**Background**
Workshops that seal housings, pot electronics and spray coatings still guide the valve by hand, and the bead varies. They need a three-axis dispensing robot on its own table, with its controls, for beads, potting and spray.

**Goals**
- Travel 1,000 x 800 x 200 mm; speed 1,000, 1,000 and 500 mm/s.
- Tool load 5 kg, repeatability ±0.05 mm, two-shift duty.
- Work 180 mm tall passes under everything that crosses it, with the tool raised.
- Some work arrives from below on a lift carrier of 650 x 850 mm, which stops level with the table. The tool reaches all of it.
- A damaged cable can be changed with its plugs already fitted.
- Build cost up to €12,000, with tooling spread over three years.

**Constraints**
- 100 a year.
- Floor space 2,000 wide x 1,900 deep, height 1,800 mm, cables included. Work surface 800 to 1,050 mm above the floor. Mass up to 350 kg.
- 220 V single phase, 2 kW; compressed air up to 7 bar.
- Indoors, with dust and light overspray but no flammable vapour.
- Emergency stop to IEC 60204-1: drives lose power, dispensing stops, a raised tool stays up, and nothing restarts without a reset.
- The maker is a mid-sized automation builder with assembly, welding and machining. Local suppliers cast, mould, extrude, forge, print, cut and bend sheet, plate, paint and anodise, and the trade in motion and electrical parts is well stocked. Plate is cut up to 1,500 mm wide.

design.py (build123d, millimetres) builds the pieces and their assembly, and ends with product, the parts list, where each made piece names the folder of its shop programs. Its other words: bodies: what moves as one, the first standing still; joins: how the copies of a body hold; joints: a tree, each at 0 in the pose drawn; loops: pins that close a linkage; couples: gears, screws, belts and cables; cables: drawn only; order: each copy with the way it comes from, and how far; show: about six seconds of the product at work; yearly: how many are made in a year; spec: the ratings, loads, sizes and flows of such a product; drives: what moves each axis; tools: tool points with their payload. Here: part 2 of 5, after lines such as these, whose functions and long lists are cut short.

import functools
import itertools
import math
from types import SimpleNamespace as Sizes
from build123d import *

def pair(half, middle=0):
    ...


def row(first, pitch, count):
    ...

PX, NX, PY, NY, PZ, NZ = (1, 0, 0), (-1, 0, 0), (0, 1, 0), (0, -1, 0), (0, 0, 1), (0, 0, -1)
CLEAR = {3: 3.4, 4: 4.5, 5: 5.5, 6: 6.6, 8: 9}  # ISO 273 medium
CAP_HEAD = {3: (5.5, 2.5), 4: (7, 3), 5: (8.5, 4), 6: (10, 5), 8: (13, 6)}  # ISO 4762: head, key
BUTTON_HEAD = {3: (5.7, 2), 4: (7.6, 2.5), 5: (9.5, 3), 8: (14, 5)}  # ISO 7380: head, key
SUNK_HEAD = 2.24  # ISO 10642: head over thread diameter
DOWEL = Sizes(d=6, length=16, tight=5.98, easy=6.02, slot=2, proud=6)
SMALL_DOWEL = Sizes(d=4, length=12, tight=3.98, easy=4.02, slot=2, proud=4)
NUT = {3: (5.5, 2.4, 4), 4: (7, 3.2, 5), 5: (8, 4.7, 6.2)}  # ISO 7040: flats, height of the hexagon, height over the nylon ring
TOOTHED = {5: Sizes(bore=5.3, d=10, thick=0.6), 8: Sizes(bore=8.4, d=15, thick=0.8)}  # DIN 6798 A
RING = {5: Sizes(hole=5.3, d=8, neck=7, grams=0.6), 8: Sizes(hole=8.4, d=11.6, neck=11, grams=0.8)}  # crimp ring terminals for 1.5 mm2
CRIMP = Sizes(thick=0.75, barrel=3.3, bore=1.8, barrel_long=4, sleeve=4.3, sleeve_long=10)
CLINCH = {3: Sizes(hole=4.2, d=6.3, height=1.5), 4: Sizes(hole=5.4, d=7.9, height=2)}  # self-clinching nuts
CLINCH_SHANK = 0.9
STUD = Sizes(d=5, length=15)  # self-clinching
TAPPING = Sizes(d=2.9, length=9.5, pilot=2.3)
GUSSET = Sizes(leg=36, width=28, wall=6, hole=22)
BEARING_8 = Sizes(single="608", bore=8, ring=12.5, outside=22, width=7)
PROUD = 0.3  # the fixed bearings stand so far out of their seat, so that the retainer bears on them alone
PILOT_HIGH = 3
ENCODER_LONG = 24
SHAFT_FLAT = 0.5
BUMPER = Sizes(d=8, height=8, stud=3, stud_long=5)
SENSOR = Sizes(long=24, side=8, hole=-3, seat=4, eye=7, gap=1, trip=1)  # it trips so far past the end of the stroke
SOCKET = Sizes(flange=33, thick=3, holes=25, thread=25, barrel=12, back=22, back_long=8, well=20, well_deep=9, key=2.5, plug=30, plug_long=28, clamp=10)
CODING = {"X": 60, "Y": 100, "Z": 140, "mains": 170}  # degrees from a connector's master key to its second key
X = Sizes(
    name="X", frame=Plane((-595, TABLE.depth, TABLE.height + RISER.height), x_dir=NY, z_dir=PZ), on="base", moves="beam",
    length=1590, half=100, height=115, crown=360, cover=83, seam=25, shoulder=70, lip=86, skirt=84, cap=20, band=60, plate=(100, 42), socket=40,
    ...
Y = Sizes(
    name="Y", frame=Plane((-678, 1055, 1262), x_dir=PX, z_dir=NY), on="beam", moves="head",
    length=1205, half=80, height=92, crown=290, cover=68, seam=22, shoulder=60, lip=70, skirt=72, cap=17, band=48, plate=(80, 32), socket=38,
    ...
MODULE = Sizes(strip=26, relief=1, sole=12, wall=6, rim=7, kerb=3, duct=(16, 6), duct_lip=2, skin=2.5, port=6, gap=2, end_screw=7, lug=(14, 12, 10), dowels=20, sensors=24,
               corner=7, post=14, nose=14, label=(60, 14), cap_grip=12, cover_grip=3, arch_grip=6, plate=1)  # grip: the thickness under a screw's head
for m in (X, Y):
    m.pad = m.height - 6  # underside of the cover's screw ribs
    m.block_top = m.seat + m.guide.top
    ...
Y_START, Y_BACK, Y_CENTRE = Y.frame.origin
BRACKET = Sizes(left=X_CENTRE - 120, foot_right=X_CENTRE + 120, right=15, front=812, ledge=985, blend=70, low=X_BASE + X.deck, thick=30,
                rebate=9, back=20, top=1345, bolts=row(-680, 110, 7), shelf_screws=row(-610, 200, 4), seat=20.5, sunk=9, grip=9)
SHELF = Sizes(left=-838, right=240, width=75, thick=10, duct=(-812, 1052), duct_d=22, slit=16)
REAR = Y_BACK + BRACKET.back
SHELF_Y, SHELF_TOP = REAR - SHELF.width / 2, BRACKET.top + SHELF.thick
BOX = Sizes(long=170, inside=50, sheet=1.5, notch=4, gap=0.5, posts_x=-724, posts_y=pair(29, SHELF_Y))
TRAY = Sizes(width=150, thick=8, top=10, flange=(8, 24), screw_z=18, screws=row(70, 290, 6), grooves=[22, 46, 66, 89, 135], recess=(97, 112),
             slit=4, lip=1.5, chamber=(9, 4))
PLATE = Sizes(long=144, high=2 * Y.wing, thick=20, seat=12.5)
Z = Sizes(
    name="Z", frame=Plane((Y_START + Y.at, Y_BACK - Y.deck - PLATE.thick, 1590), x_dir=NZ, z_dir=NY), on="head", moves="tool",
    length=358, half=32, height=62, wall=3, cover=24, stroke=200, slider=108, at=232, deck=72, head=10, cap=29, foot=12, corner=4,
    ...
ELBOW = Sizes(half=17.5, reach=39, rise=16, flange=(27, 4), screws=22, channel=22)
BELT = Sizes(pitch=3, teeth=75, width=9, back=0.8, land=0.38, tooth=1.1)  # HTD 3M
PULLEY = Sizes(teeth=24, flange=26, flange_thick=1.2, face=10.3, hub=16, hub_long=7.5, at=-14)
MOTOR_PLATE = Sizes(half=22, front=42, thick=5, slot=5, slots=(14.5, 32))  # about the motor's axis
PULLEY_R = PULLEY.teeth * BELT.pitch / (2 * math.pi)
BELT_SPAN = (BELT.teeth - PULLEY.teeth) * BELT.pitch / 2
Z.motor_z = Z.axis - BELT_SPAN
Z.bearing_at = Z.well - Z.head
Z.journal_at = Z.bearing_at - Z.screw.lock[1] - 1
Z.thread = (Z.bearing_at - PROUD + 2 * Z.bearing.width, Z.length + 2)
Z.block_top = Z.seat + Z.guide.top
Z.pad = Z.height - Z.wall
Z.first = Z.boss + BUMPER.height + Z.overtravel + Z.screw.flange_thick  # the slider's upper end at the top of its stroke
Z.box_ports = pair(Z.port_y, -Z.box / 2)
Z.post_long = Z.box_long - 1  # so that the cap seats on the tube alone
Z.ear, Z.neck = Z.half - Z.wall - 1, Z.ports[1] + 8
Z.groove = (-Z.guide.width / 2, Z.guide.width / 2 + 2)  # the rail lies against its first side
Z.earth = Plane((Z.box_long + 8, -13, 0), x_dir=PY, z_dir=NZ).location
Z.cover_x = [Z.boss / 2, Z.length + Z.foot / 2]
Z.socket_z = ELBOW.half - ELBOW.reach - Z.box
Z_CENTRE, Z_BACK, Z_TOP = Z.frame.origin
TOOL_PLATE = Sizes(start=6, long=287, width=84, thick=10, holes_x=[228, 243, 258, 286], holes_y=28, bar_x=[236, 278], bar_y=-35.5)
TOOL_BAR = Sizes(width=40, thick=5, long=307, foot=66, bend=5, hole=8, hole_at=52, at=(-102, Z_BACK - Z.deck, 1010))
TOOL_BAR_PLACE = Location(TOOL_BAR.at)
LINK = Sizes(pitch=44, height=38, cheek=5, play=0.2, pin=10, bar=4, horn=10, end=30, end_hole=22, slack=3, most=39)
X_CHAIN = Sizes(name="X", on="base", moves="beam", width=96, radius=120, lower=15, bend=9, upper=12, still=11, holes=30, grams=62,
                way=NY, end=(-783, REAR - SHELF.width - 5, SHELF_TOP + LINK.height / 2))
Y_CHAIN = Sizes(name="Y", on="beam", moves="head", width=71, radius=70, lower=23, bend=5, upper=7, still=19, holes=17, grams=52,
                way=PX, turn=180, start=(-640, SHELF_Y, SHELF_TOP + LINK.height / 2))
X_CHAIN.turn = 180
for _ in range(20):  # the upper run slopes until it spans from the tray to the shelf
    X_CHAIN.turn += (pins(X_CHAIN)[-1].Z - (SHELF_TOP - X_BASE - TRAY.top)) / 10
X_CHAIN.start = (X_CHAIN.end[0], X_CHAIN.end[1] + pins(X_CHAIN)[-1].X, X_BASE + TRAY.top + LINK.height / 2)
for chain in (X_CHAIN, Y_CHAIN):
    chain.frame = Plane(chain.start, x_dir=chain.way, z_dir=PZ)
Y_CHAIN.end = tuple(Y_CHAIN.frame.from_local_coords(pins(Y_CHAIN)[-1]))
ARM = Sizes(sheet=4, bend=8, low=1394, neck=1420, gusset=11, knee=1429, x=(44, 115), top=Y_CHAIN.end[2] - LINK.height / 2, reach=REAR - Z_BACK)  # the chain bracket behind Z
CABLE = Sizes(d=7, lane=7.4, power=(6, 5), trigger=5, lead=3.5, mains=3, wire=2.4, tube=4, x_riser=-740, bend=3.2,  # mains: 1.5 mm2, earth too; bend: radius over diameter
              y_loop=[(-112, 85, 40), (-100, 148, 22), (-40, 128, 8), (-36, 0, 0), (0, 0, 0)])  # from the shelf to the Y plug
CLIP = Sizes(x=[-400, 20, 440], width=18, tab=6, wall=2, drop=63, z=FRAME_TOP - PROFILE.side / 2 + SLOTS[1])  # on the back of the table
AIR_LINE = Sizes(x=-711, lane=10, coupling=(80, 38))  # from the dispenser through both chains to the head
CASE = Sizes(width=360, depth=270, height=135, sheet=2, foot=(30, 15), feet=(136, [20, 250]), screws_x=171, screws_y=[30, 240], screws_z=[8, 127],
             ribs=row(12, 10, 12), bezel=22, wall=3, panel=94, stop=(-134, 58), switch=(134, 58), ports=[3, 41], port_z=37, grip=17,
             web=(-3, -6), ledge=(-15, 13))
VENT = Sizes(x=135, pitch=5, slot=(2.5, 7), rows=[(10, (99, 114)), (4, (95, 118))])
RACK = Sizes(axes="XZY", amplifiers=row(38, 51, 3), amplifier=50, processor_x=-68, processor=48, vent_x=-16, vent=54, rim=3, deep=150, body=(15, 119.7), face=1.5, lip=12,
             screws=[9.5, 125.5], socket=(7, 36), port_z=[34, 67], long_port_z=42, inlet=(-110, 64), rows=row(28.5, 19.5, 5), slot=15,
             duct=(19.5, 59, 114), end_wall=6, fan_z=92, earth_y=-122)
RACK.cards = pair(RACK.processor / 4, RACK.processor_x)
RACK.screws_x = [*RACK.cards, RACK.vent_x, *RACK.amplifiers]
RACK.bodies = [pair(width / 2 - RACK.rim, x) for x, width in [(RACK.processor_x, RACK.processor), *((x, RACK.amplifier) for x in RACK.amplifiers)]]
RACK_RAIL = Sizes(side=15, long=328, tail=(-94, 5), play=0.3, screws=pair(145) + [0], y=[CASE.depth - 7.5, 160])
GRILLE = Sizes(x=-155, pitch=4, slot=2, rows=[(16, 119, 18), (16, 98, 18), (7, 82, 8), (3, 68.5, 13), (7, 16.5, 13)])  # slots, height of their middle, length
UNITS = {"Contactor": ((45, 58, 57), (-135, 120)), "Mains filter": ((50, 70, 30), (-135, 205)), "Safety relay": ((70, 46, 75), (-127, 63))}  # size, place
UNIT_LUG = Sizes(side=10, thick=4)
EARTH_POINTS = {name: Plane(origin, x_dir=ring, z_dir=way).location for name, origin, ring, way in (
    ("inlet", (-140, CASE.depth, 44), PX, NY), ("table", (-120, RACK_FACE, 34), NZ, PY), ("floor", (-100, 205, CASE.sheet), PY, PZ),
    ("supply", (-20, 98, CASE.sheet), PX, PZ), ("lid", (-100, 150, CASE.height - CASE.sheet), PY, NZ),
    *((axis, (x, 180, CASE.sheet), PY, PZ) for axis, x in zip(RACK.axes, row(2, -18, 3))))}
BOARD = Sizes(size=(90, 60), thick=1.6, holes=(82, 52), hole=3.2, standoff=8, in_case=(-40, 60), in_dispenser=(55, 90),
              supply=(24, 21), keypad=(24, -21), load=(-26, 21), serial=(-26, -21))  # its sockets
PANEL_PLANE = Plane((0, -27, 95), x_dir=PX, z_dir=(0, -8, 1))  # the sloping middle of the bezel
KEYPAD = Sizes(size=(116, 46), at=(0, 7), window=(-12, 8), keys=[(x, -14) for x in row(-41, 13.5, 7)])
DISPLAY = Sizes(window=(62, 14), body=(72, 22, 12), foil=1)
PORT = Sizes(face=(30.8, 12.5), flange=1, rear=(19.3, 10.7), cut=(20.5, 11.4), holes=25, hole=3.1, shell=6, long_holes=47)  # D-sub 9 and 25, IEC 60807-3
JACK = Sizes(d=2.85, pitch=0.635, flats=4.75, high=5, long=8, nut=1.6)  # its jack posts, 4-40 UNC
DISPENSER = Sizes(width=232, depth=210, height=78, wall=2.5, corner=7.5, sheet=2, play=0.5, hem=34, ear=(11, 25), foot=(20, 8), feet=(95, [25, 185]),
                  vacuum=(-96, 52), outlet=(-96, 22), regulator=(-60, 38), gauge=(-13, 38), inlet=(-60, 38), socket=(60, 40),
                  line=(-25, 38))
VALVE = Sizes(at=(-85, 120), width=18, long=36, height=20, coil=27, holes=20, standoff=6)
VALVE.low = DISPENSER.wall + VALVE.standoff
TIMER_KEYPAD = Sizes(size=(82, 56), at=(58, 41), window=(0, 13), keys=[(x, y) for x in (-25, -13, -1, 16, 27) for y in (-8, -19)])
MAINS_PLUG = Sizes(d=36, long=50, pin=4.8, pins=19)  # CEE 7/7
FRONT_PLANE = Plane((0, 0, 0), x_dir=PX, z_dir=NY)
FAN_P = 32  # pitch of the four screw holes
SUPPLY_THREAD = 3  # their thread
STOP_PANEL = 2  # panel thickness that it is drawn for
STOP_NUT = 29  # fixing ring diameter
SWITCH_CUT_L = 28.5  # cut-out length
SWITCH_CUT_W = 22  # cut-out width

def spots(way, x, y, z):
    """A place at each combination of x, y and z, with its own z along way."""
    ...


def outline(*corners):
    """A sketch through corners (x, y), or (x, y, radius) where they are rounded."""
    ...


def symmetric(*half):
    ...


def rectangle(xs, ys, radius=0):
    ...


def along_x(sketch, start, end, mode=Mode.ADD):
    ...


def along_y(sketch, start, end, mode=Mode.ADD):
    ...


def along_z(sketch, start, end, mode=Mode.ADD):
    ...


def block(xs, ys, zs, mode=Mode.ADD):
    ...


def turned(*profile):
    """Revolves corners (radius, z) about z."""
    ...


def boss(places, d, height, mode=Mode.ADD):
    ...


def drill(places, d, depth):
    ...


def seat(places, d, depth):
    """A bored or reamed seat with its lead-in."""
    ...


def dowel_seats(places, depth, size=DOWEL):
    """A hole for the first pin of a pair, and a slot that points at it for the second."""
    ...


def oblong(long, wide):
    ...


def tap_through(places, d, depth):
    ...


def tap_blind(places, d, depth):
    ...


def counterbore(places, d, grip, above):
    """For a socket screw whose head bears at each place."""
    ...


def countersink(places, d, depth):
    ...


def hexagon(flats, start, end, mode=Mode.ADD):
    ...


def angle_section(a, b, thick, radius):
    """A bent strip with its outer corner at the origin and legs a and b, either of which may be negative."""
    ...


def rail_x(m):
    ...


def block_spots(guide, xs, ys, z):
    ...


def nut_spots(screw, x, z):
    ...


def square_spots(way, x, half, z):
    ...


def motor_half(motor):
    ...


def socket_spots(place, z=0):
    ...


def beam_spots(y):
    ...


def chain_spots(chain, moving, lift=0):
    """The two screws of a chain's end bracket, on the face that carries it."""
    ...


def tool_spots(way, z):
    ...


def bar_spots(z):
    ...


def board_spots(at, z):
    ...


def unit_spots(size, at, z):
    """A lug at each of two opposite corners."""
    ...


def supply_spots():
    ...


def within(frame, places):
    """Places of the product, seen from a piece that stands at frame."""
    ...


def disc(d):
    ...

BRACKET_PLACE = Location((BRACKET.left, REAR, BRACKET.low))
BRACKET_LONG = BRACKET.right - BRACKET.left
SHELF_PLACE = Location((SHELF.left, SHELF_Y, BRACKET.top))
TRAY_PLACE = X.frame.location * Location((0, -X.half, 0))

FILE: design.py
def make_bracket_back():
    low, top = BRACKET.thick - BRACKET.rebate, BRACKET.top - BRACKET.low
    with BuildPart() as plate:
        block((0, BRACKET_LONG), (-BRACKET.back, 0), (low, top))
        counterbore(within(BRACKET_PLACE, beam_spots(Y_BACK + BRACKET.grip)), 8, BRACKET.grip, BRACKET.back)
        tap_blind(spots(NZ, [x - BRACKET.left for x in BRACKET.bolts], -BRACKET.back / 2, low), 8, 20)
        tap_blind(spots(PZ, [x - BRACKET.left for x in BRACKET.shelf_screws], -BRACKET.back / 2, top), 5, 12)
        dowel_seats(within(BRACKET_PLACE, [Y.frame.location * p for p in spots(PZ, Y.dowels_x, -Y.mount_y, 0)]), DOWEL.proud + 1)
    return plate.part


def make_chain_shelf():
    with BuildPart() as shelf:
        block((0, SHELF.right - SHELF.left), pair(SHELF.width / 2), (0, SHELF.thick))
        countersink(within(SHELF_PLACE, spots(PZ, BRACKET.shelf_screws, REAR - BRACKET.back / 2, SHELF_TOP)), 5, SHELF.thick)
        tap_through(within(SHELF_PLACE, chain_spots(X_CHAIN, True) + chain_spots(Y_CHAIN, False)), 5, SHELF.thick)
        tap_through(within(SHELF_PLACE, spots(PZ, BOX.posts_x, BOX.posts_y, SHELF_TOP)), 4, SHELF.thick)
        seat(within(SHELF_PLACE, spots(PZ, *SHELF.duct, SHELF_TOP)), SHELF.duct_d, SHELF.thick)  # the Y cables go down here
        block((0, SHELF.duct[0] - SHELF.left), pair(SHELF.slit / 2, SHELF.duct[1] - SHELF_Y), (0, SHELF.thick), Mode.SUBTRACT)  # they slip in with their plugs on
    return shelf.part


def tray_section():
    low = TRAY.top - TRAY.thick
    with BuildSketch() as section:
        add(outline((0, low), (0, TRAY.flange[1], 1), (-TRAY.flange[0], TRAY.flange[1], 1), (-TRAY.flange[0], TRAY.top, 1), (-TRAY.width, TRAY.top, 1), (-TRAY.width, low, 1)))
        add(rectangle([-y for y in TRAY.recess], (low - 2, low + 3), 1), mode=Mode.SUBTRACT)
        for y in TRAY.grooves:  # T-slots
            add(rectangle(pair(TRAY.slit / 2, -y), pair(TRAY.lip, TRAY.top)), mode=Mode.SUBTRACT)
            add(rectangle(pair(TRAY.chamber[0] / 2, -y), (TRAY.top - TRAY.lip - TRAY.chamber[1], TRAY.top - TRAY.lip), 0.5), mode=Mode.SUBTRACT)
    return section.sketch


def make_chain_tray():
    with BuildPart() as tray:
        along_x(tray_section(), 0, X.length)
        drill(spots(PY, TRAY.screws, 0, TRAY.screw_z), CLEAR[5], TRAY.flange[0])
        tap_through(within(TRAY_PLACE, chain_spots(X_CHAIN, False)), 5, TRAY.thick)
    return tray.part


BOX_MOUTH = X_CHAIN.end[0] + X_CHAIN.width / 2 + 3 - SHELF.left  # the front is open this far for the wide chain
BOX_DROP = BOX.inside + BOX.sheet - BOX.gap


def make_junction_box():
    half, t = SHELF.width / 2, BOX.sheet
    with BuildPart() as box:
        block((BOX.notch, BOX.long), pair(half - BOX.notch), (-t, 0))
        along_x(Pos(half, 0) * angle_section(-BOX.notch, -BOX_DROP, t, t), BOX.notch, BOX.long)
        along_x(Pos(-half, 0) * angle_section(BOX.notch, -BOX_DROP, t, t), BOX_MOUTH, BOX.long)
        along_y(angle_section(BOX.notch, -BOX_DROP, t, t), *pair(half - BOX.notch))
        drill(spots(PZ, BOX.posts_x - SHELF.left, [y - SHELF_Y for y in BOX.posts_y], 0), CLEAR[4], t)
    return box.part


def make_carriage_plate():
    with BuildPart() as plate:
        extrude(rectangle(pair(PLATE.long / 2), pair(PLATE.high / 2), 2), amount=PLATE.thick)
        counterbore(spots(PZ, Y.wing_x, pair(Y.wing_holes), PLATE.seat), Y.wing_screw, PLATE.seat, PLATE.thick)
        counterbore(spots(NZ, pair(Z.mount_y), [Z_TOP - x - Y_CENTRE for x in Z.mount_x], PLATE.thick / 2), 5, PLATE.thick, PLATE.thick)
        dowel_seats(spots(NZ, 0, pair(Y.wing_holes), 0), Y.pin_seat)
        dowel_seats(spots(PZ, -Z.mount_y, [Z_TOP - x - Y_CENTRE for x in Z.dowels_x], PLATE.thick), DOWEL.proud + 1)
    return plate.part


# ================================================================ Z module
def z_body_section(stock=0):
    inside, port = Z.half - Z.wall, Z.ports[1]
    return symmetric((Z.half, -stock), (Z.half, 46), (Z.half - 1, 47), (Z.half, 48), (Z.half, Z.height, 2), (inside, Z.height), (inside, port + 5, 1),
                     (Z.core + 2, port + 4, 2), (Z.core + 2, port - 4, 2), (inside, port - 5, 1), (inside, Z.ledge[1], 1), Z.ledge, (Z.ledge[0], Z.seat + Z.kerb))


def make_z_body():
    with BuildPart() as body:
        along_x(z_body_section(), 0, Z.length)
        block((0, Z.length), Z.groove, (Z.seat, Z.seat + Z.kerb), Mode.SUBTRACT)
        tap_through([Z.earth], 5, Z.ledge[1])
        seat(spots(NZ, Z.dowels_x, -Z.mount_y, 0), DOWEL.tight, Z.ledge[1])
        tap_through(spots(NZ, rail_x(Z), 0, 0), Z.guide.screw, Z.seat)
        tap_through(spots(NZ, Z.mount_x, pair(Z.mount_y), 0), 5, Z.ledge[1])
        tap_through(spots(NZ, Z.bracket_x, pair(Z.mount_y), 0), 4, Z.ledge[1])
        for x, y, way in Z.sensors:
            tap_through(spots(NZ, x + way * SENSOR.hole, y, 0), 3, Z.ledge[1])
        seat(spots(NZ, Z.duct_x, pair(Z.duct_y), 0), Z.duct, Z.ledge[1])  # the sensors' leads go into the motor box
        for way, x in ((NX, 0), (PX, Z.length)):
            tap_blind(spots(way, x, pair(Z.port_y), Z.ports), 3, 8)
            seat(spots(way, x, pair(Z.end_dowels), Z.ports[0]), SMALL_DOWEL.tight, SMALL_DOWEL.length - SMALL_DOWEL.proud + 1)
    return body.part


def make_z_cover():
    """Runs on over the foot, so that it slides out downward through the slider."""
    with BuildPart() as cover:
        block((0, Z.length + Z.foot), pair(Z.cover), (Z.pad, Z.height))
        drill(spots(PZ, Z.cover_x, pair(Z.cover_holes), Z.height), CLEAR[3], Z.wall)
    return cover.part


def slider_section():
    """A core for the nut, two thin ears beside the cover, and the deck in front of it."""
    with BuildSketch() as section:
        add(symmetric((Z.core, Z.block_top), (Z.core, Z.neck), (Z.ear, Z.neck), (Z.ear, Z.height + 1), (Z.wing, Z.height + 1), (Z.wing, Z.deck)))
        add(rectangle(pair(Z.cover + 1), (Z.pad - 2, Z.height + 2), 2.5), mode=Mode.SUBTRACT)
        with Locations((0, Z.axis)):
            Circle(Z.screw.d / 2 + 1.5, mode=Mode.SUBTRACT)
    return section.sketch


SLIDER_SEAT = Z.block_top + 30 - (Z.guide.deep - 1)  # for M3 x 30


def make_z_slider():
    with BuildPart() as slider:
        along_x(slider_section(), 0, Z.slider)
        seat(spots(NX, 0, 0, Z.axis), Z.screw.nut, Z.screw.nut_long - Z.screw.flange_thick + 1)
        tap_blind(nut_spots(Z.screw, 0, Z.axis), Z.screw.bolt, 10)
        counterbore(block_spots(Z.guide, Z.block_x, [0], SLIDER_SEAT), Z.guide.screw, 30, 30)
        drill(tool_spots(PZ, Z.deck), CLEAR[4], Z.deck - Z.height - 1)
        block((Z.short_wing, Z.slider), (-Z.wing, -Z.ear), (Z.height, Z.deck), Mode.SUBTRACT)  # room for the tool bar
        along_z(rectangle((Z.bridge, Z.slider + 10), pair(Z.cover + 1), 5), Z.pad - 2, Z.deck, Mode.SUBTRACT)  # the tool plate closes it
    return slider.part


def head_outline(inset=0):
    return rectangle(pair(Z.box / 2 - inset), (inset - Z.box, Z.height - inset), Z.corner - inset)


def make_z_motor_plate():  # slides on the head to tighten the belt, and lifts out with the motor
    half, (slot_y, slot_z) = MOTOR_PLATE.half, MOTOR_PLATE.slots
    with BuildPart() as plate:
        with BuildSketch():
            add(rectangle(pair(half), (-MOTOR_PLATE.front, half), 3))
            Circle(Z.motor.pilot / 2 + 0.15, mode=Mode.SUBTRACT)
            with Locations(*[(y, -slot_z) for y in pair(slot_y)]):
                SlotCenterToCenter(2 * Z.adjust, MOTOR_PLATE.slot, rotation=90, mode=Mode.SUBTRACT)
        extrude(amount=MOTOR_PLATE.thick)
        tap_through(spots(PZ, pair(motor_half(Z.motor)), pair(motor_half(Z.motor)), MOTOR_PLATE.thick), Z.motor.bolt, MOTOR_PLATE.thick)
    return plate.part


def motor_plate_spots(lift):
    return spots(NX, -Z.head - lift, pair(MOTOR_PLATE.slots[0]), Z.motor_z + MOTOR_PLATE.slots[1])


def make_z_head():
    """Carries the fixed bearings and the motor, and ties the motor box to the body."""
    well, window = Z.retainer + 6, Z.motor.side / 2 + 1
    with BuildPart() as head:
        along_x(head_outline(), -Z.head, 0)
        along_x(rectangle(pair(Z.core), (Z.axis - 20, Z.pad), 2), 0, Z.boss)
        along_x(rectangle(pair(well), pair(well, Z.axis), 6), -Z.head, Z.bearing_at, Mode.SUBTRACT)
        seat(spots(NX, Z.bearing_at, 0, Z.axis), Z.bearing.outside, 2 * Z.bearing.width - PROUD)
        drill(spots(NX, 0, 0, Z.axis), Z.bearing.lip, Z.boss)
        tap_blind(square_spots(NX, Z.bearing_at, Z.retainer, Z.axis), 3, 6)
        along_x(rectangle(pair(window), pair(window + Z.adjust, Z.motor_z), 5.5), -Z.head, 0, Mode.SUBTRACT)
        tap_through(motor_plate_spots(0), 4, Z.head)
        counterbore(spots(NX, -Z.grip, pair(Z.port_y), Z.ports + Z.box_ports), 3, Z.grip, Z.head)
        tap_through(spots(NX, -Z.head, pair(Z.cap_y), Z.cap_z), 3, Z.head)
        tap_blind(spots(PX, Z.boss, Z.bumper_y, Z.axis), BUMPER.stud, 6)
        tap_blind(spots(PZ, Z.cover_x[0], pair(Z.cover_holes), Z.pad), 3, 6)
        dowel_seats(spots(PX, 0, pair(Z.end_dowels), Z.ports[0]), SMALL_DOWEL.proud + 1, SMALL_DOWEL)
    return head.part


def make_z_foot():
    with BuildPart() as foot:
        along_x(rectangle(pair(Z.half), (0, Z.pad), 2), 0, Z.foot)
        seat(spots(NX, 0, 0, Z.axis), BEARING_8.outside, Z.foot - 2)
        counterbore(spots(PX, Z.grip, pair(Z.port_y), Z.ports), 3, Z.grip, Z.foot)
        tap_blind(spots(NX, 0, Z.bumper_y, Z.axis), BUMPER.stud, 6)
        tap_blind(spots(PZ, Z.cover_x[1] - Z.length, pair(Z.cover_holes), Z.pad), 3, 6)
        dowel_seats(spots(NX, 0, pair(Z.end_dowels), Z.ports[0]), SMALL_DOWEL.proud + 1, SMALL_DOWEL)
    return foot.part


def make_belt_cap():
    wall = MODULE.skin
    with BuildPart() as cap:
        along_x(head_outline(), -Z.cap, 0)
        fillet(cap.faces().sort_by(Axis.X)[0].edges(), 3.5)
        along_x(head_outline(wall), wall - Z.cap, 0, Mode.SUBTRACT)
        boss(spots(NX, 0, pair(Z.cap_y), Z.cap_z), 9, Z.cap - wall)
        counterbore(spots(NX, -Z.cap_grip, pair(Z.cap_y), Z.cap_z), 3, Z.cap_grip, Z.cap)
    return cap.part


def motor_box_outline(inset=0):
    return rectangle(pair(Z.box / 2 - inset), (inset - Z.box, -inset), Z.corner - inset)


def make_z_motor_box():
    with BuildPart() as box:
        along_x(motor_box_outline() - motor_box_outline(Z.box_wall), 0, Z.box_long)
        drill(spots(PZ, Z.duct_x, pair(Z.duct_y), 0), CLEAR[Z.duct], Z.box_wall)
    return box.part


def make_z_box_post():  # stands in a corner of the motor box, and draws its cap to the head
    with BuildPart() as post:
        boss(spots(PZ, 0, 0, 0), Z.post, Z.post_long)
        tap_blind(spots(NZ, 0, 0, 0) + spots(PZ, 0, 0, Z.post_long), 3, 8)
    return post.part


def elbow_spots(lift):
    return spots(NZ, Z.box_cap / 2, pair(ELBOW.screws), -Z.box - lift)


def make_z_motor_cap():
    wall, corner = MODULE.skin, 10
    with BuildPart() as cap:
        along_x(motor_box_outline(), 0, Z.box_cap)
        along_x(rectangle(pair(Z.box / 2 - wall), (corner - Z.box, -corner), 1), 0, Z.box_cap - wall, Mode.SUBTRACT)
        block((0, Z.box_cap - wall), pair(Z.box / 2 - corner), (-corner, 0), Mode.SUBTRACT)  # room for the earth screw
        block((0, Z.box_cap - wall), pair(ELBOW.channel / 2), (-Z.box, corner - Z.box), Mode.SUBTRACT)
        drill(elbow_spots(0), TAPPING.pilot, 8)
        counterbore(spots(PX, Z.box_grip, pair(Z.port_y), Z.box_ports), 3, Z.box_grip, Z.box_cap)
    return cap.part


def make_z_cable_elbow():
    """Its socket stands so high that the leads have 23 behind it to turn in."""
    wall, rear, (socket,) = MODULE.skin, -Z.box - ELBOW.reach, spots(NX, -ELBOW.rise, 0, Z.socket_z)
    with BuildPart() as elbow:
        along_x(rectangle(pair(ELBOW.half), pair(ELBOW.half, Z.socket_z), Z.corner), -ELBOW.rise, 0)
        along_x(symmetric((ELBOW.half, rear, Z.corner), (ELBOW.half, -Z.box)), 0, Z.box_cap)
        along_z(rectangle((0, Z.box_cap), pair(ELBOW.flange[0]), 2), -Z.box - ELBOW.flange[1], -Z.box)
        block((wall, Z.box_cap - wall), pair(ELBOW.channel / 2), (Z.socket_z, -Z.box), Mode.SUBTRACT)
        block((SOCKET.back_long - ELBOW.rise, wall), pair(ELBOW.channel / 2), (Z.socket_z, Z.socket_z + ELBOW.half - wall), Mode.SUBTRACT)
        drill([socket], SOCKET.back + 0.5, ELBOW.rise + Z.box_cap - wall)
        drill(socket_spots(socket), TAPPING.pilot, 7.5)
        drill(elbow_spots(ELBOW.flange[1]), CLEAR[3], ELBOW.flange[1])
    return elbow.part


ARM_PLACE = Location((Z_CENTRE, Z_BACK, ARM.top))


def arm_web(top):
    """The upright part of the chain bracket, up to a height measured from its deck."""
    low, neck, knee = (z - ARM.top for z in (ARM.low, ARM.neck, ARM.knee))
    return outline((-Z.half, low, 2), (Z.half, low), (ARM.x[1], knee, 2), (ARM.x[1], top), (ARM.x[0], top), (ARM.x[0], neck + ARM.gusset, 4),
                   (ARM.x[0] - ARM.gusset, neck, 4), (-Z.half, neck, 2))


def make_chain_bracket():
    t, leg = ARM.sheet, 2 * ARM.bend
    with BuildPart() as bracket:
        along_y(arm_web(-leg), 0, t)
        along_x(angle_section(ARM.reach, -leg, t, ARM.bend), *ARM.x)
        drill(spots(PY, pair(Z.mount_y), t, Z_TOP - Z.bracket_x - ARM.top), CLEAR[4], t)
        drill(within(ARM_PLACE, chain_spots(Y_CHAIN, True)), CLEAR[5], t)
        drill(spots(PZ, *AIR_LINE.coupling, 0), 12.5, t)  # the air line ends here
    return bracket.part


def make_tool_plate():
    with BuildPart() as plate:
        extrude(rectangle((TOOL_PLATE.start, TOOL_PLATE.start + TOOL_PLATE.long), pair(TOOL_PLATE.width / 2), 1), amount=TOOL_PLATE.thick)
        tap_through(tool_spots(PZ, TOOL_PLATE.thick), 4, TOOL_PLATE.thick)  # screwed on from behind
        tap_through(spots(PZ, TOOL_PLATE.holes_x, pair(TOOL_PLATE.holes_y), TOOL_PLATE.thick), 5, TOOL_PLATE.thick)
        tap_through(spots(PZ, TOOL_PLATE.bar_x, TOOL_PLATE.bar_y, TOOL_PLATE.thick), 5, TOOL_PLATE.thick)
    return plate.part


def make_tool_bar():
    with BuildPart() as bar:
        along_x(angle_section(TOOL_BAR.foot, TOOL_BAR.long, TOOL_BAR.thick, TOOL_BAR.bend), *pair(TOOL_BAR.width / 2))
        drill(spots(NZ, 0, TOOL_BAR.hole_at, 0), TOOL_BAR.hole, TOOL_BAR.thick)
        drill(within(TOOL_BAR_PLACE, bar_spots(Z.deck - TOOL_BAR.thick)), CLEAR[5], TOOL_BAR.thick)
    return bar.part


# ================================================================ controllers
def case_side_section():
    """About the middle of its length, with the ribs' tips at 0, so that it serves on both sides."""
    low, high, web, (ledge, thick) = CASE.sheet, CASE.height - CASE.sheet, CASE.web, CASE.ledge
    with BuildSketch() as section:
        add(outline((web[0], low), (web[0], high), (ledge, high), (ledge, high - thick, 1), (web[1], high - thick, 2),
                    (web[1], low + thick, 2), (ledge, low + thick, 1), (ledge, low)))
        with Locations(*[(-2, z) for z in CASE.ribs]):
            Rectangle(4, 5)
    return section.sketch


def make_controller_side():
    x = CASE.screws_x - CASE.width / 2
    with BuildPart() as side:
        along_y(case_side_section(), *pair(CASE.depth / 2))
        for way, z in ((NZ, CASE.sheet), (PZ, CASE.height - CASE.sheet)):
            tap_blind(spots(way, x, [y - CASE.depth / 2 for y in CASE.screws_y], z), 4, 8)
        for way in (NY, PY):
            tap_blind(spots(way, x, way[1] * CASE.depth / 2, CASE.screws_z), 4, 10)
    return side.part


def case_sheet():
    extrude(rectangle(pair(CASE.width / 2), (0, CASE.depth), 1), amount=CASE.sheet)
    drill(spots(NZ, pair(CASE.screws_x), CASE.screws_y, 0), CLEAR[4], CASE.sheet)


LID_PLACE, BACK_PLACE = Pos(0, 0, CASE.height - CASE.sheet), Pos(0, CASE.depth, 0)


def make_controller_lid():
    with BuildPart() as lid:
        case_sheet()
        drill(spots(NZ, RACK_RAIL.screws, RACK_RAIL.y[0], 0), CLEAR[4], CASE.sheet)
        drill(within(LID_PLACE, [EARTH_POINTS["lid"]]), STUD.d, CASE.sheet)
    return lid.part


def make_controller_floor():
    with BuildPart() as floor:
        case_sheet()
        drill(spots(NZ, pair(CASE.feet[0]), CASE.feet[1], 0) + [p for unit in UNITS.values() for p in unit_spots(*unit, CASE.sheet)], CLINCH[4].hole, CASE.sheet)
        drill(board_spots(BOARD.in_case, CASE.sheet), CLINCH[3].hole, CASE.sheet)
        drill([EARTH_POINTS[name] for name in ("floor", "supply", *RACK.axes)], STUD.d, CASE.sheet)
        drill(spots(NZ, RACK_RAIL.screws, RACK_RAIL.y, 0), CLEAR[4], CASE.sheet)
        drill(supply_spots(), CLEAR[SUPPLY_THREAD], CASE.sheet)
    return floor.part


def rail_notches():
    """Where a rack rail is cut down, and to what height: a guide for each module, and a tail that leaves the grille free."""
    guides = [((left - RACK_RAIL.play, right + RACK_RAIL.play), RACK.body[0] - CASE.sheet) for left, right in RACK.bodies]
    return [((-RACK_RAIL.long / 2 - 1, RACK_RAIL.tail[0]), RACK_RAIL.tail[1]), *guides]


def make_rack_rail():  # the modules slide on two of these and under a third, and are screwed to those at the back
    side = RACK_RAIL.side
    with BuildPart() as rail:
        block(pair(RACK_RAIL.long / 2), pair(side / 2), (0, side))
        for xs, floor in rail_notches():
            block(xs, pair(side / 2), (floor, side), Mode.SUBTRACT)
        tap_through(spots(NZ, RACK_RAIL.screws, 0, 0), 4, side)
        tap_through(spots(PY, RACK.screws_x, side / 2, side / 2), 3, side)
    return rail.part


def louvres(first, count, z, long, wide=GRILLE.slot):
    with BuildSketch() as slots:
        with Locations(*[(x, z) for x in row(first, GRILLE.pitch, count)]):
            Rectangle(wide, long)
    return slots.sketch


def card_face(xs):
    """A rack module's face, with a screw and a lip to pull it by at top and bottom."""
    t, low, high = RACK.face, CASE.sheet, CASE.height - CASE.sheet
    along_x(outline((RACK.lip, low), (0, low, 2 * t), (0, high, 2 * t), (RACK.lip, high), (RACK.lip, high - t), (t, high - t, t), (t, low + t, t), (RACK.lip, low + t)), *xs)
    drill(spots(NY, sum(xs) / 2, 0, RACK.screws), CLEAR[3], t)


def make_vent_panel():
    with BuildPart() as panel:
        card_face(pair(RACK.vent / 2))
        for z in RACK.rows:
            along_y(louvres(-5 * GRILLE.pitch, 11, z, RACK.slot), 0, RACK.face, Mode.SUBTRACT)
    return panel.part


def back_nut_spots():
    """On the inside of the back, for the screws of the inlet."""
    return socket_spots(spots(NY, RACK.inlet[0], 0, RACK.inlet[1])[0])


def make_controller_back():
    t = CASE.sheet
    (inlet,) = spots(PY, RACK.inlet[0], t, RACK.inlet[1])
    with BuildPart() as back:
        with BuildSketch(Plane.XZ):
            add(rectangle(pair(CASE.width / 2), (0, CASE.height), 1))
            add(rectangle((RACK.bodies[0][0] - 1, RACK.bodies[-1][1] + 1), (RACK.body[0] - 1, CASE.height - RACK.body[0] + 1), 1), mode=Mode.SUBTRACT)
            for slots in GRILLE.rows:
                add(louvres(GRILLE.x, *slots), mode=Mode.SUBTRACT)
        extrude(amount=-t)
        drill(spots(PY, pair(CASE.screws_x), t, CASE.screws_z), CLEAR[4], t)
        drill(spots(PY, RACK.screws_x, t, RACK.screws), CLEAR[3], t)
        drill([inlet], SOCKET.back + 0.5, t)
        drill(back_nut_spots(), CLINCH[3].hole, t)
        drill(within(BACK_PLACE, [EARTH_POINTS["inlet"], EARTH_POINTS["table"]]), STUD.d, t)
    return back.part


BEZEL_RECESS = 8 - CASE.bezel


def display_window(plane, keypad):
    x, y = (a + b for a, b in zip(keypad.at, keypad.window))
    extrude(plane * rectangle(pair(DISPLAY.body[0] / 2 + 0.5, x), pair(DISPLAY.body[1] / 2 + 0.5, y), 1), amount=5, both=True, mode=Mode.SUBTRACT)

def make_controller_bezel():
    half, front, top = CASE.width / 2, -CASE.bezel, CASE.height
    with BuildPart() as bezel:
        for wall, mode in ((0, Mode.ADD), (CASE.wall, Mode.SUBTRACT)):
            face, recess = front + wall, BEZEL_RECESS + wall
            wing = outline((0, wall), (face, wall, 2), (face, 34 - wall), (recess, 41 - wall), (recess, 73 + wall), (face, 82 + wall), (face, top - wall, 2), (0, top - wall))
            middle = outline((0, wall), (face, wall, 2), (face, 22 - wall), (recess, 27 - wall), (recess, 47 + wall), (face - 10, 55 + wall), (face, top - wall, 2), (0, top - wall))
            along_x(middle, *pair(CASE.panel - wall), mode)
            along_x(wing, CASE.panel + wall, half - wall, mode)
            along_x(wing, wall - half, -CASE.panel - wall, mode)
        with BuildSketch(Plane.XZ):
            for count, heights in VENT.rows:
                with Locations(*itertools.product(pair(VENT.x), heights)), GridLocations(VENT.pitch, 0, count, 1):
                    Rectangle(*VENT.slot)
        extrude(amount=CASE.bezel, mode=Mode.SUBTRACT)
        boss(spots(NY, pair(CASE.screws_x), 0, CASE.screws_z), 13, CASE.bezel - 2)
        counterbore(spots(NY, pair(CASE.screws_x), -CASE.grip, CASE.screws_z), 4, CASE.grip, CASE.bezel)
        display_window(PANEL_PLANE, KEYPAD)
        drill(spots(NY, CASE.stop[0], BEZEL_RECESS, CASE.stop[1]), 22.3, CASE.wall)  # IEC 60947-5-1, 22 mm
        boss(spots(PY, CASE.stop[0], BEZEL_RECESS + STOP_PANEL, CASE.stop[1]), STOP_NUT + 1, CASE.wall, Mode.SUBTRACT)
        block(pair(SWITCH_CUT_L / 2 + 0.1, CASE.switch[0]), (BEZEL_RECESS, 0), pair(SWITCH_CUT_W / 2, CASE.switch[1]), Mode.SUBTRACT)
        for x in CASE.ports:
            along_y(Pos(x, CASE.port_z) * (rectangle(*(pair(side / 2) for side in PORT.cut)) + oblong(PORT.holes + PORT.hole, PORT.hole)), BEZEL_RECESS, 0, Mode.SUBTRACT)
    return bezel.part


def dispenser_outline(inset=0):
    half = DISPENSER.width / 2 - inset
    return symmetric((half, inset, 2 * DISPENSER.wall - inset), (half, DISPENSER.height - inset, DISPENSER.corner - inset))


def make_dispenser_case():
    """A bent hood whose edges turn in under the chassis, where the feet hold them."""
    with BuildPart() as case:
        along_y(dispenser_outline() - dispenser_outline(DISPENSER.wall), 0, DISPENSER.depth)
        block(pair(DISPENSER.width / 2 - DISPENSER.hem), (0, DISPENSER.depth), (0, DISPENSER.wall), Mode.SUBTRACT)
        drill(spots(NZ, pair(DISPENSER.feet[0]), DISPENSER.feet[1], 0), CLEAR[4], DISPENSER.wall)
    return case.part


CHASSIS_HALF, CHASSIS_TOP, CHASSIS_CORNER = (size - DISPENSER.wall - DISPENSER.play for size in (DISPENSER.width / 2, DISPENSER.height, DISPENSER.corner))
PANEL_THREADS = {"vacuum": 12, "outlet": 12, "regulator": 30, "gauge": 40, "inlet": 12, "socket": 12, "line": 12}


def dispenser_spot(name):
    x, z = getattr(DISPENSER, name)
    return spots(PY, x, DISPENSER.depth, z) if name in ("inlet", "socket", "line") else spots(NY, x, 0, z)


def valve_spots(z):
    return spots(PZ, VALVE.at[0], pair(VALVE.holes / 2, VALVE.at[1]), z)


def gauge_spots(way, y):
    return spots(way, pair(DISPENSER.ear[0], DISPENSER.gauge[0]), y, DISPENSER.gauge[1] + DISPENSER.ear[1])


def make_dispenser_chassis():
    t, low, deep, high = DISPENSER.sheet, DISPENSER.wall, DISPENSER.depth, DISPENSER.height
    with BuildPart() as chassis:
        along_x(outline((0, high), (0, low, 2 * t), (deep, low, 2 * t), (deep, high), (deep - t, high), (deep - t, low + t, t), (t, low + t, t), (t, high)), *pair(DISPENSER.width / 2))
        along_y(symmetric((CHASSIS_HALF, 0), (CHASSIS_HALF, CHASSIS_TOP, CHASSIS_CORNER)), 0, deep, Mode.INTERSECT)
        for x in pair(CHASSIS_HALF):  # clear of the case's lower bends
            block(pair(t, x), (0, deep), (0, low + 2 * t + 1), Mode.SUBTRACT)
        drill(gauge_spots(PY, t), CLINCH[3].hole, t)
        for name, d in PANEL_THREADS.items():
            drill(dispenser_spot(name), d + 0.5, t)
        display_window(FRONT_PLANE, TIMER_KEYPAD)
        drill(spots(NZ, pair(DISPENSER.feet[0]), DISPENSER.feet[1], low), CLINCH[4].hole, t)
        drill(valve_spots(low + t) + board_spots(BOARD.in_dispenser, low + t), CLINCH[3].hole, t)
    return chassis.part


def make_panel_board():  # reads a keypad, drives its display, talks RS232 and switches a 24 V load
    with BuildPart() as board:
        with BuildSketch():
            Rectangle(*BOARD.size)
            with GridLocations(*BOARD.holes, 2, 2):
                Circle(BOARD.hole / 2, mode=Mode.SUBTRACT)
        extrude(amount=BOARD.thick)
    return board.part


# ================================================================ bought parts
ORIGIN = [Location()]


def shank(d, length):
    return [(0, -length), (d / 2 - 0.4, -length), (d / 2, 0.4 - length)]


def make_cap_screw(d, length):
    head, key = CAP_HEAD[d]
    with BuildPart() as screw:
        turned(*shank(d, length), (d / 2, 0), (head / 2, 0), (head / 2, 0.9 * d), (head / 2 - 0.1 * d, d), (0, d))
        hexagon(key, 0.45 * d, d, Mode.SUBTRACT)
    return screw.part


def make_button_screw(d, length):
    head, key = BUTTON_HEAD[d]
    with BuildPart() as screw:
        turned(*shank(d, length), (d / 2, 0), (head / 2, 0), (head / 2, 0.1 * d), (0.36 * head, 0.55 * d, 0.4 * d), (0, 0.55 * d))
        hexagon(key, 0.22 * d, d, Mode.SUBTRACT)
    return screw.part


def make_sunk_screw(d, length):
    with BuildPart() as screw:
        turned(*shank(d, length), (d / 2, (1 - SUNK_HEAD) * d / 2), (SUNK_HEAD * d / 2, 0), (0, 0))
        hexagon(BUTTON_HEAD[d][1], -0.44 * d, 0, Mode.SUBTRACT)
    return screw.part


def make_flange_bolt(d, length):  # DIN 6921
    with BuildPart() as bolt:
        turned(*shank(d, length), (d / 2, 0), (9, 0), (9, 1.2), (6, 2.6), (0, 2.6))
        hexagon(13, 1, 8.1)
    return bolt.part


def make_tapping_screw(d, length):
    with BuildPart() as screw:
        turned((0, -length), (0.3, -length), (d / 2, 2.3 - length), (d / 2, 0), (2.75, 0), (2.75, 2.4, 1.2), (0, 2.4))
        block(pair(1.5), pair(0.35), (1.1, 3), Mode.SUBTRACT)
        block(pair(0.35), pair(1.5), (1.1, 3), Mode.SUBTRACT)
    return screw.part


def make_set_screw(d, length):
    with BuildPart() as screw:
        turned(*shank(d, length), (d / 2, 0), (0, 0))
        hexagon(d / 2, -length / 2, 0, Mode.SUBTRACT)
    return screw.part


def make_nut(d):
    flats, steel, height = NUT[d]
    with BuildPart() as nut:
        hexagon(flats, 0, steel)
        turned((0, steel), (0.47 * flats, steel), (0.4 * flats, height), (0, height))
        boss(ORIGIN, d, height, Mode.SUBTRACT)
    return nut.part


def make_clinch_nut(d):
    size = CLINCH[d]
    with BuildPart() as nut:
        turned((d / 2, -CLINCH_SHANK), (size.hole / 2, -CLINCH_SHANK), (size.hole / 2, 0), (size.d / 2, 0), (size.d / 2, size.height), (d / 2, size.height))
    return nut.part


def make_stud():
    r, length = STUD.d / 2, STUD.length
    with BuildPart() as stud:
        turned((0, 0), (r, 0), (r, length - 0.6), (r - 0.6, length), (0, length))
    return stud.part


def make_sleeve(bore, outside, start, end):
    with BuildPart() as sleeve:
        turned((bore / 2, start), (outside / 2, start), (outside / 2, end), (bore / 2, end))
    return sleeve.part


def make_lead_bush():
    bore, tight, long = Z.duct / 2 - 0.5, Z.duct / 2 + 0.04, Z.ledge[1] + MODULE.skin
    with BuildPart() as bush:
        turned((bore, -long), (tight, -long), (tight, 0), (3.25, 0), (3.25, 0.6), (bore + 0.6, 0.6), (bore, 0))
    return bush.part


def make_dowel(d, length):
    r, lead = d / 2, d / 10
    with BuildPart() as dowel:
        turned((0, 0), (r - lead, 0), (r, lead), (r, length - lead), (r - lead, length), (0, length))
    return dowel.part


def make_toothed_washer(d):
    size = TOOTHED[d]
    with BuildPart() as washer:
        with BuildSketch():
            Circle(size.d / 2)
            Circle(size.bore / 2, mode=Mode.SUBTRACT)
            with PolarLocations(size.d / 2, 12):
                Rectangle(size.d / 4, size.thick, mode=Mode.SUBTRACT)
        extrude(amount=size.thick)
    return washer.part


def make_ring_terminal(d):  # its insulating sleeve is drawn as one with it
    size, axis = RING[d], CRIMP.barrel / 2
    with BuildPart() as terminal:
        extrude(disc(size.d) + rectangle((0, size.neck), pair(0.4 * CRIMP.barrel)) - disc(size.hole), amount=CRIMP.thick)
        boss(spots(PX, size.neck - 0.8, 0, axis), CRIMP.barrel, 0.8)
        boss(spots(PX, size.neck, 0, axis), CRIMP.sleeve, CRIMP.sleeve_long)
        boss(spots(PX, size.neck, 0, axis), CRIMP.bore, CRIMP.barrel_long, Mode.SUBTRACT)
        boss(spots(PX, size.neck + CRIMP.barrel_long, 0, axis), CRIMP.barrel, CRIMP.sleeve_long, Mode.SUBTRACT)
    return terminal.part


def make_slot_nut():
    with BuildPart() as nut:
        along_x(symmetric((4.4, -6.4), (6.75, -4), (6.75, 0), (3.9, 0), (3.9, 1.2)), *pair(10))
        tap_through(spots(PZ, 0, 0, 1.2), 8, 8)
    return nut.part


def make_gusset():
    leg, wall = GUSSET.leg, GUSSET.wall
    with BuildPart() as gusset:
        along_y(outline((0, 0), (leg, 0), (leg, wall), (wall, leg), (0, leg)), *pair(GUSSET.width / 2))
        block((wall, leg), pair(GUSSET.width / 2 - 3), (wall, leg), Mode.SUBTRACT)
        drill(spots(PZ, GUSSET.hole, 0, wall) + spots(PX, wall, 0, GUSSET.hole), CLEAR[8], wall)
    return gusset.part


def make_rubber_stud(d, height, stud, stud_long):
    """A foot or bumper: rubber on z = 0, its stud below."""
    with BuildPart() as rubber:
        turned(*shank(stud, stud_long), (stud / 2, 0), (d / 2, 0), (0.43 * d, height, d / 16), (0, height))
    return rubber.part


def make_hex_standoff():
    with BuildPart() as post:
        hexagon(7, 0, BOX.inside)
        boss(spots(NZ, 0, 0, 0), 4, 8)
        tap_through(spots(PZ, 0, 0, BOX.inside), 4, 10)
    return post.part


def rail_section(g, play=0):
    w, n, h = g.width / 2 + play, g.waist / 2 + play, g.height
    return symmetric((w, -play), (w, h * 0.45), (n, h * 0.58), (n, h * 0.68), (w, h * 0.8), (w, h * 0.95 + play), (w - h * 0.05, h + play))


def make_rail(m):
    g = m.guide
    with BuildPart() as rail:
        along_x(rail_section(g), *pair(m.rail_long / 2))
        holes = spots(PZ, [x - m.middle for x in rail_x(m)], 0, g.height)
        drill(holes, g.hole, g.height)
        drill(holes, g.head, g.sink)
    return rail.part


def make_guide_block(g):
    with BuildPart() as part:
        along_x(rectangle(pair(g.block / 2), (g.gap, g.top), 0.5), *pair(g.steel / 2))
        block(pair(g.long / 2), pair(g.block / 2 - 0.6), (g.gap, g.top - 1))  # end caps with their wipers
        if g.top > 20:
            boss(spots(PX, g.long / 2, 0, g.top - 6), 6, 6)  # grease nipple
        along_x(rail_section(g, 0.05), *pair(g.long), Mode.SUBTRACT)
        tap_through(block_spots(g, [0], [0], g.top), g.screw, g.deep)
    return part.part


def make_ball_screw(m):
    """Along z, which is the module's x; the ball thread is drawn at its major diameter."""
    s, (start, end), journal = m.screw, m.thread, m.bearing.bore / 2
    tip = m.journal_at - s.end_long
    if m is Z:
        far = [(BEARING_8.bore / 2, end), (BEARING_8.bore / 2, end + BEARING_8.width), (0, end + BEARING_8.width)]
    else:
        clip, groove = end + m.bearing.width, s.groove[0] / 2
        far = [(journal, end), (journal, clip), (groove, clip), (groove, clip + s.groove[1] + 0.1), (journal, clip + s.groove[1] + 0.1), (journal, clip + 4), (0, clip + 4)]
    with BuildPart() as screw:
        turned(*shank(s.end, -tip), (s.end / 2, m.journal_at), (journal, m.journal_at), (journal, start), (s.d / 2, start), (s.d / 2, end), *far)
        if m is Z:
            block((s.end / 2 - SHAFT_FLAT, s.end), pair(s.end), (tip, m.journal_at), Mode.SUBTRACT)
    return screw.part


def make_ball_nut(s):
    with BuildPart() as nut:
        along_x(disc(s.flange) & rectangle(pair(s.flange), pair(s.flats / 2)), -s.flange_thick, 0)
        boss(spots(PX, 0, 0, 0), s.nut - 0.04, s.nut_long - s.flange_thick)
        drill(spots(NX, -s.flange_thick, 0, 0), s.d, s.nut_long)
        drill(nut_spots(s, -s.flange_thick, 0), CLEAR[s.bolt], s.flange_thick)
    return nut.part


def make_lock_nut(m):
    outside, height = m.screw.lock
    with BuildPart() as nut:
        turned((m.bearing.bore / 2, 0), (m.bearing.ring / 2 - 0.5, 0), (m.bearing.ring / 2 - 0.5, 1), (outside / 2, 1), (outside / 2, height), (m.bearing.bore / 2, height))
        with Locations((0, 0, height)), PolarLocations(outside / 2, 4):
            Box(outside / 8, outside / 8, height, mode=Mode.SUBTRACT)
    return nut.part


def make_circlip(s):  # DIN 471
    bore, thick = s.groove
    with BuildPart() as clip:
        with BuildSketch():
            Circle(bore / 2 + 2.3)
            with Locations(*[(x, -bore / 2 - 1.2) for x in pair(3.4)]):
                Circle(2.2)
                Circle(0.8, mode=Mode.SUBTRACT)
            Circle(bore / 2, mode=Mode.SUBTRACT)
            with Locations((0, -bore / 2)):
                Rectangle(3, 10, mode=Mode.SUBTRACT)
        extrude(amount=thick)
    return clip.part


def coupling_screws(m):
    """Each hub's clamp screw lies across its slit."""
    return spots(PZ, [m.coupling_x[0] + 6, m.coupling_x[1] - 6], (m.coupling + m.motor.shaft) / 4 - 0.5, 5)


def make_coupling(m):
    """Two hubs, and a spacer between two packs of discs, so that it takes 0.2 of offset."""
    (start, end), pack = m.coupling_x, 2
    with BuildPart() as coupling:
        boss(spots(PX, [start, end - m.hub], 0, 0), m.coupling, m.hub)
        boss(spots(PX, start + m.hub + pack, 0, 0), m.coupling, end - start - 2 * (m.hub + pack))
        boss(spots(PX, [start + m.hub, end - m.hub - pack], 0, 0), m.coupling - 5, pack)
        drill(spots(NX, start, 0, 0), m.motor.shaft, m.hub)
        drill(spots(PX, end, 0, 0), m.screw.end, m.hub)
        drill(spots(NX, start + m.hub, 0, 0), m.motor.shaft + 1, end - start - 2 * m.hub)
        for hub in ((start, start + 12), (end - 12, end)):
            block(hub, (0, m.coupling), pair(0.75), Mode.SUBTRACT)
        counterbore(coupling_screws(m), 4, 5, m.coupling)
        tap_through(coupling_screws(m), 4, m.coupling)
    return coupling.part


def make_servo_motor(motor):
    """The flange's face is z = 0, the body lies below it and ends in the encoder's cover."""
    half, notch = motor.side / 2, motor_half(motor) - motor.bolt
    with BuildPart() as case:
        along_z(rectangle(pair(half), pair(half), 3), -motor.flange, 0)
        along_z(symmetric((notch, -half, 1), (notch, -notch, 3), (half, -notch, 1), (half, notch, 1), (notch, notch, 3), (notch, half, 1)), ENCODER_LONG - motor.long, -motor.flange)
        boss(spots(PZ, 0, 0, -motor.long), 0.7 * motor.side, ENCODER_LONG)
        boss(ORIGIN, motor.pilot - 0.04, PILOT_HIGH)
        drill(spots(PZ, 0, 0, PILOT_HIGH), motor.shaft + 0.1, 30)
        drill(spots(PZ, pair(motor_half(motor)), pair(motor_half(motor)), 0), CLEAR[motor.bolt], motor.flange)
    return case.part


def make_motor_shaft(motor, flat):
    with BuildPart() as shaft:
        turned((0, -26.9), (motor.shaft / 2, -26.9), (motor.shaft / 2, motor.shaft_long - 0.5), (motor.shaft / 2 - 0.5, motor.shaft_long), (0, motor.shaft_long))
        if flat:
            block((motor.shaft / 2 - SHAFT_FLAT, motor.shaft), pair(motor.shaft), (5, motor.shaft_long), Mode.SUBTRACT)
    return shaft.part


def make_pulley():
    teeth_at, tip = PULLEY.hub_long + PULLEY.flange_thick, PULLEY_R - BELT.land
    with BuildPart() as pulley:
        with BuildSketch(Plane.XY.offset(teeth_at)):
            Circle(tip)
            with PolarLocations(tip, PULLEY.teeth):
                Rectangle(2 * BELT.tooth + 0.3, 2, mode=Mode.SUBTRACT)
        extrude(amount=PULLEY.face)
        boss(ORIGIN, PULLEY.hub, PULLEY.hub_long)
        boss(spots(PZ, 0, 0, [PULLEY.hub_long, teeth_at + PULLEY.face]), PULLEY.flange, PULLEY.flange_thick)
        boss(ORIGIN, Z.screw.end, 30, Mode.SUBTRACT)
        tap_through(spots(PX, PULLEY.hub / 2, 0, PULLEY.hub_long / 2), 4, PULLEY.hub / 2)
    return pulley.part


def belt_point(s, depth):
    """The point that lies s along the belt's pitch line and so deep inside it."""
    half = BELT.teeth * BELT.pitch / 2
    if s % (2 * half) >= half:
        x, y = belt_point(s - half, depth)
        return BELT_SPAN - x, -y
    s %= 2 * half
    turn = max(s - BELT_SPAN, 0) / PULLEY_R
    return min(s, BELT_SPAN) + (PULLEY_R - depth) * math.sin(turn), (PULLEY_R - depth) * math.cos(turn)


def make_belt():
    tooth = [(-0.95, BELT.land), (-0.5, BELT.land + BELT.tooth), (0.5, BELT.land + BELT.tooth), (0.95, BELT.land)]
    with BuildPart() as belt:
        with BuildSketch():
            with Locations((BELT_SPAN / 2, 0)):
                SlotCenterToCenter(BELT_SPAN, 2 * (PULLEY_R + BELT.back))
            Polygon(*[belt_point(k * BELT.pitch + s, depth) for k in range(BELT.teeth) for s, depth in tooth], align=None, mode=Mode.SUBTRACT)
        extrude(amount=BELT.width / 2, both=True)
    return belt.part


def make_sensor():
    with BuildPart() as sensor:
        extrude(rectangle(pair(SENSOR.long / 2), pair(SENSOR.side / 2), 1), amount=SENSOR.side)
        counterbore(spots(PZ, SENSOR.hole, 0, SENSOR.seat), 3, SENSOR.seat, SENSOR.side)
    return sensor.part


def keyed(coding, play=0):
    """The outline of a socket's well between its two keys, or with play that of the plug's nose."""
    with BuildSketch() as sketch:
        Circle(SOCKET.well / 2 - play)
        with PolarLocations(SOCKET.well / 2, 2, angular_range=CODING[coding], endpoint=True):
            Rectangle(2 * (SOCKET.key + play), SOCKET.key + 2 * play, mode=Mode.SUBTRACT)
    return sketch.sketch


def barrel(place, coding):
    boss([place], SOCKET.thread, SOCKET.barrel)
    extrude(Plane(place).offset(SOCKET.barrel) * keyed(coding), amount=-SOCKET.well_deep, mode=Mode.SUBTRACT)


def make_socket(coding):
    with BuildPart() as socket:
        extrude(rectangle(pair(SOCKET.flange / 2), pair(SOCKET.flange / 2), 3), amount=SOCKET.thick)
        barrel(Pos(0, 0, SOCKET.thick), coding)
        boss(spots(NZ, 0, 0, 0), SOCKET.back, SOCKET.back_long)
        drill(socket_spots(Location(), SOCKET.thick), CLEAR[3], SOCKET.thick)
    return socket.part


def make_plug(coding):
    """Seats on its socket's barrel at z = 0."""
    r, thread, long = SOCKET.plug / 2, SOCKET.thread / 2, SOCKET.plug_long
    with BuildPart() as plug:  # the coupling ring turns as sold, and is drawn as one with the shell
        turned((0, 0), (thread, 0), (thread, -8), (r, -8), (r, 8, 1), (r - 3, 8), (r - 3, 16), (r - 1.5, 16), (r - 1.5, long, 3), (8, long), (8, long - SOCKET.clamp), (0, long - SOCKET.clamp))
        along_z(keyed(coding, 0.15), 1 - SOCKET.well_deep, 0)
    return plug.part


def make_mains_plug():
    r, long = MAINS_PLUG.d / 2, MAINS_PLUG.long
    with BuildPart() as plug:
        turned((0, 0), (6, 0), (8, 18), (r, long - 18, 4), (r, long, 1), (0, long))
        boss(spots(PZ, pair(MAINS_PLUG.pins / 2), 0, long), MAINS_PLUG.pin, MAINS_PLUG.pins)
    return plug.part


def make_cable_clip():
    room = CABLE.d + 1
    with BuildPart() as clip:
        along_x(outline((-9, 0), (CLIP.drop, 0), (CLIP.drop, room + CLIP.wall, 3), (8, room + CLIP.wall, 1), (8, CLIP.tab), (-9, CLIP.tab)), *pair(CLIP.width / 2))
        along_x(rectangle((10, CLIP.drop - CLIP.wall), (-1, room), 1), *pair(CLIP.width / 2), Mode.SUBTRACT)
        drill(spots(PZ, 0, 0, CLIP.tab), CLEAR[8], CLIP.tab)
    return clip.part


def link_plate(start, end, eye, clear=None):
    """The outline of one layer of a chain's side: round at its own pin, hollow round its neighbour's."""
    with BuildSketch() as plate:
        add(rectangle((start, end), pair(LINK.height / 2)))
        with Locations((eye, 0)):
            Circle(LINK.height / 2)
        if clear is not None:
            with Locations((clear, 0)):
                Circle(LINK.height / 2 + LINK.play, mode=Mode.SUBTRACT)
    return plate.sketch


def link_layers(chain, side):
    """Across the chain: where the outer and the inner layer of one side begin and end."""
    edge = chain.width / 2
    return [sorted(side * y for y in ys) for ys in ((edge - LINK.cheek, edge), (edge - 2 * LINK.cheek, edge - LINK.cheek - LINK.play), (edge - 2 * LINK.cheek, edge))]


def make_chain_link(chain):
    pitch, top, inside = LINK.pitch, LINK.height / 2, chain.width / 2 - 2 * LINK.cheek
    outer, inner = link_plate(0, pitch - LINK.horn, 0, pitch), link_plate(LINK.horn, pitch, pitch, 0)
    with BuildPart() as link:
        for side in (1, -1):
            outside_y, inside_y, both_y = link_layers(chain, side)
            along_y(outer - disc(LINK.pin + LINK.play), *outside_y)
            along_y(inner, *inside_y)
            along_y(outer & inner, *both_y)
            along_y(Pos(pitch, 0) * disc(LINK.pin), *both_y)
        block((LINK.horn, pitch - 6), pair(inside), (top - LINK.bar, top))
        for y in pair(inside - 1):  # the lid snaps out along these seams, and the cables are laid in
            block((LINK.horn, pitch - 6), pair(0.3, y), (top - 1, top), Mode.SUBTRACT)
        block((LINK.horn, pitch - 2), pair(inside), (-top, LINK.bar - top))
        block((-1, LINK.horn), pair(inside - 1), (-top, LINK.bar - top))  # meets its neighbour's floor, so that the upper run carries itself
        drill(spots(PZ, pitch / 2, row(-inside * 0.7, inside * 0.35, 5), top), 6, LINK.height)
    return link.part


def make_chain_end(chain, moving):
    """The fixed end has the pins and stands on its floor; the moving end has the eyes and lies upside down."""
    way, top, inside = 1 if moving else -1, LINK.height / 2, chain.width / 2 - 2 * LINK.cheek
    with BuildPart() as end:
        for side in (1, -1):
            outside_y, inside_y, both_y = link_layers(chain, side)
            if moving:
                along_y(link_plate(0, LINK.end, 0) - disc(LINK.pin + LINK.play), *outside_y)
            else:
                along_y(link_plate(-LINK.end, 0, 0), *inside_y)
                along_y(disc(LINK.pin), *both_y)
        block((way * 14, way * LINK.end), pair(chain.width / 2), (way * top, way * (top - LINK.bar)))
        for y in row(-inside * 0.8, inside * 0.32, 6):  # a comb to which the cables are tied, with ties that aren't drawn
            block((way * 8, way * 14), pair(2, y), (way * top, way * (top - LINK.bar)))
        drill(spots(PZ, way * LINK.end_hole, pair(chain.holes), top), CLEAR[5], LINK.height)
    return end.part


def make_unit(size):
    with BuildPart() as unit:
        extrude(rectangle(pair(size[0] / 2), pair(size[1] / 2), 2), amount=size[2])
        for y in pair(size[1] / 2):  # a step for the terminals at each end
            block(pair(size[0] / 2), pair(10, y), (size[2] - 12, size[2]), Mode.SUBTRACT)
        lugs = unit_spots(size, (0, 0), UNIT_LUG.thick)
        with Locations(*lugs):
            Box(UNIT_LUG.side, UNIT_LUG.side, size[2], align=(Align.CENTER, Align.CENTER, Align.MIN), mode=Mode.SUBTRACT)
        drill(lugs, CLEAR[4], UNIT_LUG.thick)
    return unit.part


def port_outline(holes=PORT.holes, grow=0):
    half = holes / 2 - 3.9 + grow
    return symmetric((half - 1.4, -4 - grow, 2 + grow), (half, 4 + grow, 2 + grow))


def jack_spots(place, z=0, holes=PORT.holes):
    return [place * Pos(x, 0, z) for x in pair(holes / 2)]


def card_port(x, z):
    return Plane((x, RACK.face, z), x_dir=PZ, z_dir=PY).location


def port_on_card(x, z, holes=PORT.holes):
    place = card_port(x, z)
    extrude(Plane(place) * port_outline(holes), amount=PORT.shell, dir=PY)
    boss(jack_spots(place, 0, holes), JACK.flats, JACK.high)
    tap_through(jack_spots(place, JACK.high, holes), JACK.d, JACK.high)


def fan_spots(x, y):
    return spots(NY, pair(FAN_P / 2, x), y, pair(FAN_P / 2, RACK.fan_z))


AMPLIFIER_SOCKET = spots(PY, RACK.socket[0], RACK.face, RACK.socket[1])[0]
TRIGGER_PORT = card_port(-RACK.processor / 4, RACK.port_z[0])
